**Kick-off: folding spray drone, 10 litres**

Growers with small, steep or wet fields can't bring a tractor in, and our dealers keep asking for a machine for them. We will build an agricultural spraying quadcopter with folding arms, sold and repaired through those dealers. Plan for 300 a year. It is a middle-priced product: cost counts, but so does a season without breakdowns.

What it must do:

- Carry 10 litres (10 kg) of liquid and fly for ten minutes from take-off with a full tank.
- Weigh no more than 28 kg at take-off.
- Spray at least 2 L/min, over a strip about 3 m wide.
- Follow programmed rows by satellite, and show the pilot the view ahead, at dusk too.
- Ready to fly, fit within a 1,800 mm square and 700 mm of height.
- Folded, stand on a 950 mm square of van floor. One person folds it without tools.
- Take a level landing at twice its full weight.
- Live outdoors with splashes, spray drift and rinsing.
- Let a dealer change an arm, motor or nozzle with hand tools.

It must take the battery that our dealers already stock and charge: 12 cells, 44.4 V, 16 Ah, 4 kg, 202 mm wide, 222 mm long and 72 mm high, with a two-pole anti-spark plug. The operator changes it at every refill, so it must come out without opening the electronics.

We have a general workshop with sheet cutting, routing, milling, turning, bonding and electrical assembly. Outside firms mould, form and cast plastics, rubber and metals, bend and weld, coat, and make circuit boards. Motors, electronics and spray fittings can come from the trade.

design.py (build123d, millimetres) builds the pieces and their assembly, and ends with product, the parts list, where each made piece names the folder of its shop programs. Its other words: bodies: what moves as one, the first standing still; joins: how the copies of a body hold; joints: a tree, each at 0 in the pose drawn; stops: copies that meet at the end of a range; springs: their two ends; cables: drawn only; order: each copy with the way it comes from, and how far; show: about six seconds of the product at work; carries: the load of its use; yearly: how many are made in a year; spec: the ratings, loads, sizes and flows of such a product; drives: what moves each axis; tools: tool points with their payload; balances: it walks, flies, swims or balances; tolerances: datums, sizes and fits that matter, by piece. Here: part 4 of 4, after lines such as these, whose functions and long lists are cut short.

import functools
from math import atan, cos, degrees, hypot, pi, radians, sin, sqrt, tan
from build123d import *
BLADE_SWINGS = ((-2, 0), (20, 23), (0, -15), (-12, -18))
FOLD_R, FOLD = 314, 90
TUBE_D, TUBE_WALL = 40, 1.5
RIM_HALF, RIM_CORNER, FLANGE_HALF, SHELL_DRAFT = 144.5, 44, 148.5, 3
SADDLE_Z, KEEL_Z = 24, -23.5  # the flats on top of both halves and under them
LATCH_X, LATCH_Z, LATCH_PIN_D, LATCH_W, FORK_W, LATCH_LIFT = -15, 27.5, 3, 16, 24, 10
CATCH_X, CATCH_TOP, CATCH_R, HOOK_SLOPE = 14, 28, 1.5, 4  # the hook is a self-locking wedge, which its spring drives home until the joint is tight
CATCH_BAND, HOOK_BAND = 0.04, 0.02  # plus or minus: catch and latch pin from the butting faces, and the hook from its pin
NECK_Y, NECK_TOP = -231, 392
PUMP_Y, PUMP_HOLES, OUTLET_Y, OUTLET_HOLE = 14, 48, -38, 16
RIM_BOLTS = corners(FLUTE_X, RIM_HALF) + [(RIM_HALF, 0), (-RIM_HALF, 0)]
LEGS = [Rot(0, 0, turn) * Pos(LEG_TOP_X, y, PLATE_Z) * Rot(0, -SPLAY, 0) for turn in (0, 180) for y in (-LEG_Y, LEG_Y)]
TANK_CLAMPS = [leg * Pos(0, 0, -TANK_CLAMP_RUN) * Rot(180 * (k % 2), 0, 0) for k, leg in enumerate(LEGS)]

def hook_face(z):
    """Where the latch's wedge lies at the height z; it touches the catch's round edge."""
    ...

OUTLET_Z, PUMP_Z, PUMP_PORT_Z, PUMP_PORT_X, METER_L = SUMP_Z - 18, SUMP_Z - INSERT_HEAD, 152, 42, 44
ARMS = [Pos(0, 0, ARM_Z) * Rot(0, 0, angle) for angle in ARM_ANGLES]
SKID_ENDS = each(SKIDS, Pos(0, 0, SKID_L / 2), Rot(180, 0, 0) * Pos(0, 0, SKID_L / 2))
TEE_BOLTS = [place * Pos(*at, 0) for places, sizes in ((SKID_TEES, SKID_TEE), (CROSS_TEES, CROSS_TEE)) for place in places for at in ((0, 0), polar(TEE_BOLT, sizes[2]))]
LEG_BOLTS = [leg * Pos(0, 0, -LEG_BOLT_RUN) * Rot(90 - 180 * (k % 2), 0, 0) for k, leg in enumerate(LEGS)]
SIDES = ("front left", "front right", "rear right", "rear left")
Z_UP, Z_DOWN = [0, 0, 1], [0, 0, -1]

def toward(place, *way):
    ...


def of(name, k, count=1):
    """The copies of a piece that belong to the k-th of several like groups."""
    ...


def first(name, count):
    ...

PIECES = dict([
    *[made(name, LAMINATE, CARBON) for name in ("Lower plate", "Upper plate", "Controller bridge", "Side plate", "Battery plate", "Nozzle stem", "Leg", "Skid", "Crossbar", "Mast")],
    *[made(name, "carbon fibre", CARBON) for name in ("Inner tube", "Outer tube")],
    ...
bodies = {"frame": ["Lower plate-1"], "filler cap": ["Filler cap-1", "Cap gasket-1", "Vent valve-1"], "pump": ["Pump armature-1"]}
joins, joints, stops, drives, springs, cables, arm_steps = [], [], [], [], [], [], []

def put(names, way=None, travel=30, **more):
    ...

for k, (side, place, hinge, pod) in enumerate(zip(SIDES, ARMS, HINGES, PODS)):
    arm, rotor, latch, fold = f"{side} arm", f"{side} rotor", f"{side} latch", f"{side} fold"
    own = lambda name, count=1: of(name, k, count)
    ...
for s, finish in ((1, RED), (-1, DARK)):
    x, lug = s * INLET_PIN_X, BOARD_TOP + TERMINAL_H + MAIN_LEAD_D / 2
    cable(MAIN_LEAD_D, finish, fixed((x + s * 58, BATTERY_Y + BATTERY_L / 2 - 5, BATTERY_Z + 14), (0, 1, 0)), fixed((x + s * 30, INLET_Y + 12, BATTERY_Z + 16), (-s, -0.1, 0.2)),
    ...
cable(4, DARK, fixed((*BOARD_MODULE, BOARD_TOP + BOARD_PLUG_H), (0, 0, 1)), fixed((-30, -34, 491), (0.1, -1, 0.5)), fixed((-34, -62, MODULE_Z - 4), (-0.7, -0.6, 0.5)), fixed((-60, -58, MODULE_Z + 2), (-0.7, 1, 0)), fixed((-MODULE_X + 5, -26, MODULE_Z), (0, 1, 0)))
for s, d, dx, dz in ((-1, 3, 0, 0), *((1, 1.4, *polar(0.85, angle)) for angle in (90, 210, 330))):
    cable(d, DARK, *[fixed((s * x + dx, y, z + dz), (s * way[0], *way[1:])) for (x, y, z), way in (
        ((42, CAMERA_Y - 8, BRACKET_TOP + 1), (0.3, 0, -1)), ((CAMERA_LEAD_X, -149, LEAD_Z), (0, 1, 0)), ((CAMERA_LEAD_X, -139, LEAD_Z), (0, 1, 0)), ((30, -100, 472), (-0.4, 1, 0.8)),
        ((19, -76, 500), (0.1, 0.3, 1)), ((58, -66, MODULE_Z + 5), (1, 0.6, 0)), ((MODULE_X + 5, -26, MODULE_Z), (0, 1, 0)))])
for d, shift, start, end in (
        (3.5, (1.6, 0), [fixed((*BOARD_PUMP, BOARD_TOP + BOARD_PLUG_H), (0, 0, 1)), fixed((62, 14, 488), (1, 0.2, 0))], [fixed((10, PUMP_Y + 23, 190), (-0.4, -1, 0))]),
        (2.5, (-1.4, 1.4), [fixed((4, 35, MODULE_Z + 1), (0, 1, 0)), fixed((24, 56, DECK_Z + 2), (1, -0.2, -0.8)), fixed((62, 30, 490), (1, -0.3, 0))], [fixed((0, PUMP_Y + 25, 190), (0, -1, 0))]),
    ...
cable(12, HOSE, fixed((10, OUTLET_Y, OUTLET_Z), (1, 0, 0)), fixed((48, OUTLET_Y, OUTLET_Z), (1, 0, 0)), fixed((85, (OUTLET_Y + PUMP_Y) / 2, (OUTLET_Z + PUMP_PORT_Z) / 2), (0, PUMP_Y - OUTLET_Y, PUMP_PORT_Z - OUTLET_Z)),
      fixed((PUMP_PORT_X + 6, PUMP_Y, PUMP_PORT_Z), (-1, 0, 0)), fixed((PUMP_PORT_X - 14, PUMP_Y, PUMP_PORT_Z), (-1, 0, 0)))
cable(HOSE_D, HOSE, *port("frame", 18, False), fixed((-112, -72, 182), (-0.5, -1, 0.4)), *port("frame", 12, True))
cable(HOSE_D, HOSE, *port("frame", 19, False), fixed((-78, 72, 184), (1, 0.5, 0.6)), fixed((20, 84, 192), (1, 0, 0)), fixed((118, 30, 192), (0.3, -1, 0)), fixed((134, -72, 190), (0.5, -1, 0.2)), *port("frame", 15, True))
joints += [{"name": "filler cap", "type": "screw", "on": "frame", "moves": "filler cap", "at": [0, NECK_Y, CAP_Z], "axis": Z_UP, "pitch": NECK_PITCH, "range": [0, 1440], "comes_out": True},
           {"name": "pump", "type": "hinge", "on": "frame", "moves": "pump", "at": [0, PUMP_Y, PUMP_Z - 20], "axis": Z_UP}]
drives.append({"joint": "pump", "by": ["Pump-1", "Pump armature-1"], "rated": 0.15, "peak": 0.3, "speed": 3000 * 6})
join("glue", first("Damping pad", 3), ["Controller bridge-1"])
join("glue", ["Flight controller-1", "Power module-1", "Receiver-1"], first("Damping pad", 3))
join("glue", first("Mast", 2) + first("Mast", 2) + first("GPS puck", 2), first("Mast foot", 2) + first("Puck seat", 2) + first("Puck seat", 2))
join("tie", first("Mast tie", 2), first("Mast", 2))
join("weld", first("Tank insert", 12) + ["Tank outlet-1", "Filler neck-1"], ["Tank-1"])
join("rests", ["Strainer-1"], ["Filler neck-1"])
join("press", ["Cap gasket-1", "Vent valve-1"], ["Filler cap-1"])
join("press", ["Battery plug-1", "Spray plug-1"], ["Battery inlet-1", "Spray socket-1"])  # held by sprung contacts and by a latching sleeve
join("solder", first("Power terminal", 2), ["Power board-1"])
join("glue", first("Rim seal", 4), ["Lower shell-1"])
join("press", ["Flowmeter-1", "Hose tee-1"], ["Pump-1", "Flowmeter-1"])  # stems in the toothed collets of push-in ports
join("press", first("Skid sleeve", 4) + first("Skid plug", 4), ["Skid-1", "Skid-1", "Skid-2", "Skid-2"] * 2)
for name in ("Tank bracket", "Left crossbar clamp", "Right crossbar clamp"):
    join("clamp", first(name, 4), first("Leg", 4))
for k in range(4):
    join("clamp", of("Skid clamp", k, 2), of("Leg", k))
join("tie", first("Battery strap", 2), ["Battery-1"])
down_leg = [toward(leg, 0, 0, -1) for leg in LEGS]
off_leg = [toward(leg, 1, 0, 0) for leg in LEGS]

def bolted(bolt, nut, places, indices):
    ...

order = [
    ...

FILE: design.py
    *[{"group": f"skid {k + 1}", "steps": [
        put(of("Skid", k)), *[put([f"{name}-{2 * k + i + 1}"], toward(SKID_ENDS[2 * k + i], 0, 0, 1), travel) for i in (0, 1) for name, travel in (("Skid sleeve", 160), ("Skid plug", 20))]]} for k in (0, 1)],
    put(["Lower plate-1"]), put(["Spray socket-1"], Z_UP, 14), put(["Spray socket nut-1"], Z_DOWN, 10), put(["Battery inlet-1"], Z_DOWN, 40), put(first("Inlet screw", 2), Z_UP, 12), put(["Lower shell-1"], Z_DOWN),
    put(first("Board post", 4) + first("Standoff", 8), Z_UP, 20), put(first("Side plate", 2), Z_DOWN, 15), put(["@camera"], path=[[0, 0, -4], [0, -50, 0]]),
    put(first("Post screw", 4) + first("Frame screw", 8) + first("Side plate bolt", 4), Z_DOWN, 15), put(first("Side plate nut", 4), Z_UP, 15),
    put(first("Leg socket", 4), Z_DOWN, 15), put(first("Socket screw", 16), Z_UP, 20), put(["@board"], Z_UP), put(first("Board screw", 4), Z_UP, 15),
    put(first("Battery lug", 2), Z_UP, 15), put(first("Terminal screw", 2), Z_UP, 15), put(first("Arm seat", 8), Z_UP), put(first("Root locator", 8), Z_DOWN, 15),
    # The pods lie on a level jig until the upper plate is bolted down
    *[put([f"@{side} arm"], Z_UP, 70) for side in SIDES],
    *[put(of("Power plug", k), path=[toward(ARMS[k], 10, 0, 0), [0, 0, 50]]) for k in range(4)], put(of("Arm seat", 1, 8), Z_UP), put(["Upper plate-1"], Z_UP),
    put(first("Seat bolt", 16), Z_DOWN, 65), put(first("Seat nut", 16) + ["Controller bridge-1"], Z_UP, 15), put(of("Frame screw", 1, 8), Z_UP, 15),
    put(first("Damping pad", 3), Z_UP, 10), put(["Flight controller-1", "Power module-1", "Receiver-1"], Z_UP, 20),
    put(first("Mast foot", 2), Z_UP, 10), put(first("Foot bolt", 8), Z_UP, 15), put(first("Foot nut", 8), Z_DOWN, 12), put(first("Mast", 2), Z_UP), put(first("Puck seat", 2), Z_UP, 20), put(first("GPS puck", 2), Z_UP, 10),
    put(first("Mast tie", 2), in_place="tied"),
    # The left legs carry the tank; the right legs then go up through their brackets
    put(of("Leg", 1, 2), down_leg[2], 45), *bolted("Leg bolt", "Leg nut", LEG_BOLTS, (2, 3)), put(of("Tank bracket", 1, 2), down_leg[2], 350),
    put(["@tank"], [0.3, 0, -1], 200), put(of("Tank screw", 1, 2), off_leg[2], 20),
    put(of("Leg", 0, 2), down_leg[0], 340), *bolted("Leg bolt", "Leg nut", LEG_BOLTS, (0, 1)),
    *[put([f"{hand} crossbar clamp-{k + 1}"], toward(TANK_CLAMPS[k], 0, 1, 0), 15) for k, hand in enumerate(("Right", "Left") * 2)], put(["Crossbar-1"], [0, -1, 0], 25), put(["Crossbar-2"], [0, 1, 0], 25),
    *[put([f"{hand} crossbar clamp-{k + 1}"], toward(TANK_CLAMPS[k], 0, -1, 0), 15) for k, hand in enumerate(("Left", "Right") * 2)], *bolted("Tee bolt", "Tee nut", TEE_BOLTS, range(8, 16)),
    *[put(of("Bracket screw", k), toward(TANK_CLAMPS[k], 0, -1, 0), 20) for k in range(4)],
    *[step for k in (0, 1) for step in (put(of("Skid clamp", k, 4)[1::2], toward(LEGS[2 * k], -1, 0, 0), 20), put([f"@skid {k + 1}"], off_leg[2 * k], 25), put(of("Skid clamp", k, 4)[::2], off_leg[2 * k], 20))],
    *bolted("Tee bolt", "Tee nut", TEE_BOLTS, range(8)),
    *[put([f"@Hose union-{k + 1}"], Z_DOWN, 20) for k in range(4)], *[put([f"@{name}"], [s, 0, 0], 20) for s, names in ((-1, ("Hose union-5", "Hose Y-1")), (1, ("Hose union-6", "Hose Y-2"))) for name in names],
    put(["Strainer-1"], Z_UP, 65), put(["@cap"], Z_UP), put(["Spray plug-1"], Z_DOWN, 12), put(["Battery-1"], path=[[0, 0, 4], [0, 300, 0]]), put(["Battery plug-1"], Z_DOWN, 15),
    put(first("Lead grommet", 4), Z_UP, 10), put(first("Rim seal", 4), Z_UP, 10),
    put(["Canopy-1"], Z_UP, 100), *[put([f"Rim nut-{i + 1}"], [int(x / RIM_HALF), int(y / RIM_HALF), 0], 8) for i, (x, y) in enumerate(RIM_BOLTS)], put(first("Rim bolt", 6), Z_UP, 12),
    *[put([f"@{side} propeller"], Z_UP, 20) for side in SIDES], put(first("Hub screw", 16), Z_UP, 20)]

FOLDS = [joint for joint in joints if joint["name"].endswith("fold")]
ready = {name: value for joint in FOLDS for name, value in joint["after"].items()}
straight = {f"{side} blade {i + 1}": -swing for side, swings in zip(SIDES, BLADE_SWINGS) for i, swing in enumerate(swings)}
# These three sizes set how deep the latch's wedge goes behind its catch
LAND, HOOK_Z = [0, 0, TUBE_D / 2 + 1], SADDLE_Z + 1.5
tolerances = {"Inner hinge": {"datums": [LAND], "features": [{"at": [LATCH_X, (LATCH_W + FORK_W) / 4, LATCH_Z], "position": 2 * CATCH_BAND}]},
              "Outer hinge": {"datums": [LAND], "features": [{"at": [CATCH_X, 0, HOOK_Z], "place": CATCH_BAND}]},
              "Latch lever": {"datums": [[LATCH_X, 0, LATCH_Z]], "features": [{"at": [hook_face(HOOK_Z), 0, HOOK_Z], "place": HOOK_BAND}]}}
product = {
    "name": "Agricultural spraying quadcopter drone, 10 L, folding arms",
    "yearly": 300,
    "pieces": PIECES, "bodies": bodies, "joins": joins, "joints": joints, "stops": stops, "drives": drives, "springs": springs, "cables": cables, "order": order, "tolerances": tolerances,
    "tools": [{"on": "Tank-1", "at": [0, -25, 297], "payload_kg": 10}],  # the middle of 10 litres
    "balances": True,
    "carries": [{"on": ["Tank-1"], "newtons": 98}],
    "show": [{"move": ready, "seconds": 0.8}, {"move": {joint["name"]: FOLD for joint in FOLDS}, "seconds": 1.2}, {"move": {joint["name"]: 0 for joint in FOLDS}, "seconds": 1.2},
             {"move": {**{f"{side} latch": 0 for side in SIDES}, **straight}, "seconds": 0.6},
             {"move": {**{f"{side} rotor": 2160 for side in SIDES}, "pump": 1440}, "seconds": 3.5, "steady": True}],
    "spec": {"grams": 15000, "volts": 44.4, "watts": 3200, "run_hours": 0.17, "use": "outdoor", "rpm": 2900,
             # Only the tank's passage is listed; past the pump the liquid runs in the hoses at 3.5 bar
             "flows": [{"of": "water", "bar": 0.02, "in": [0, NECK_Y, NECK_TOP - 10], "out": [20, OUTLET_Y, OUTLET_Z], "bore": 8}]},
}
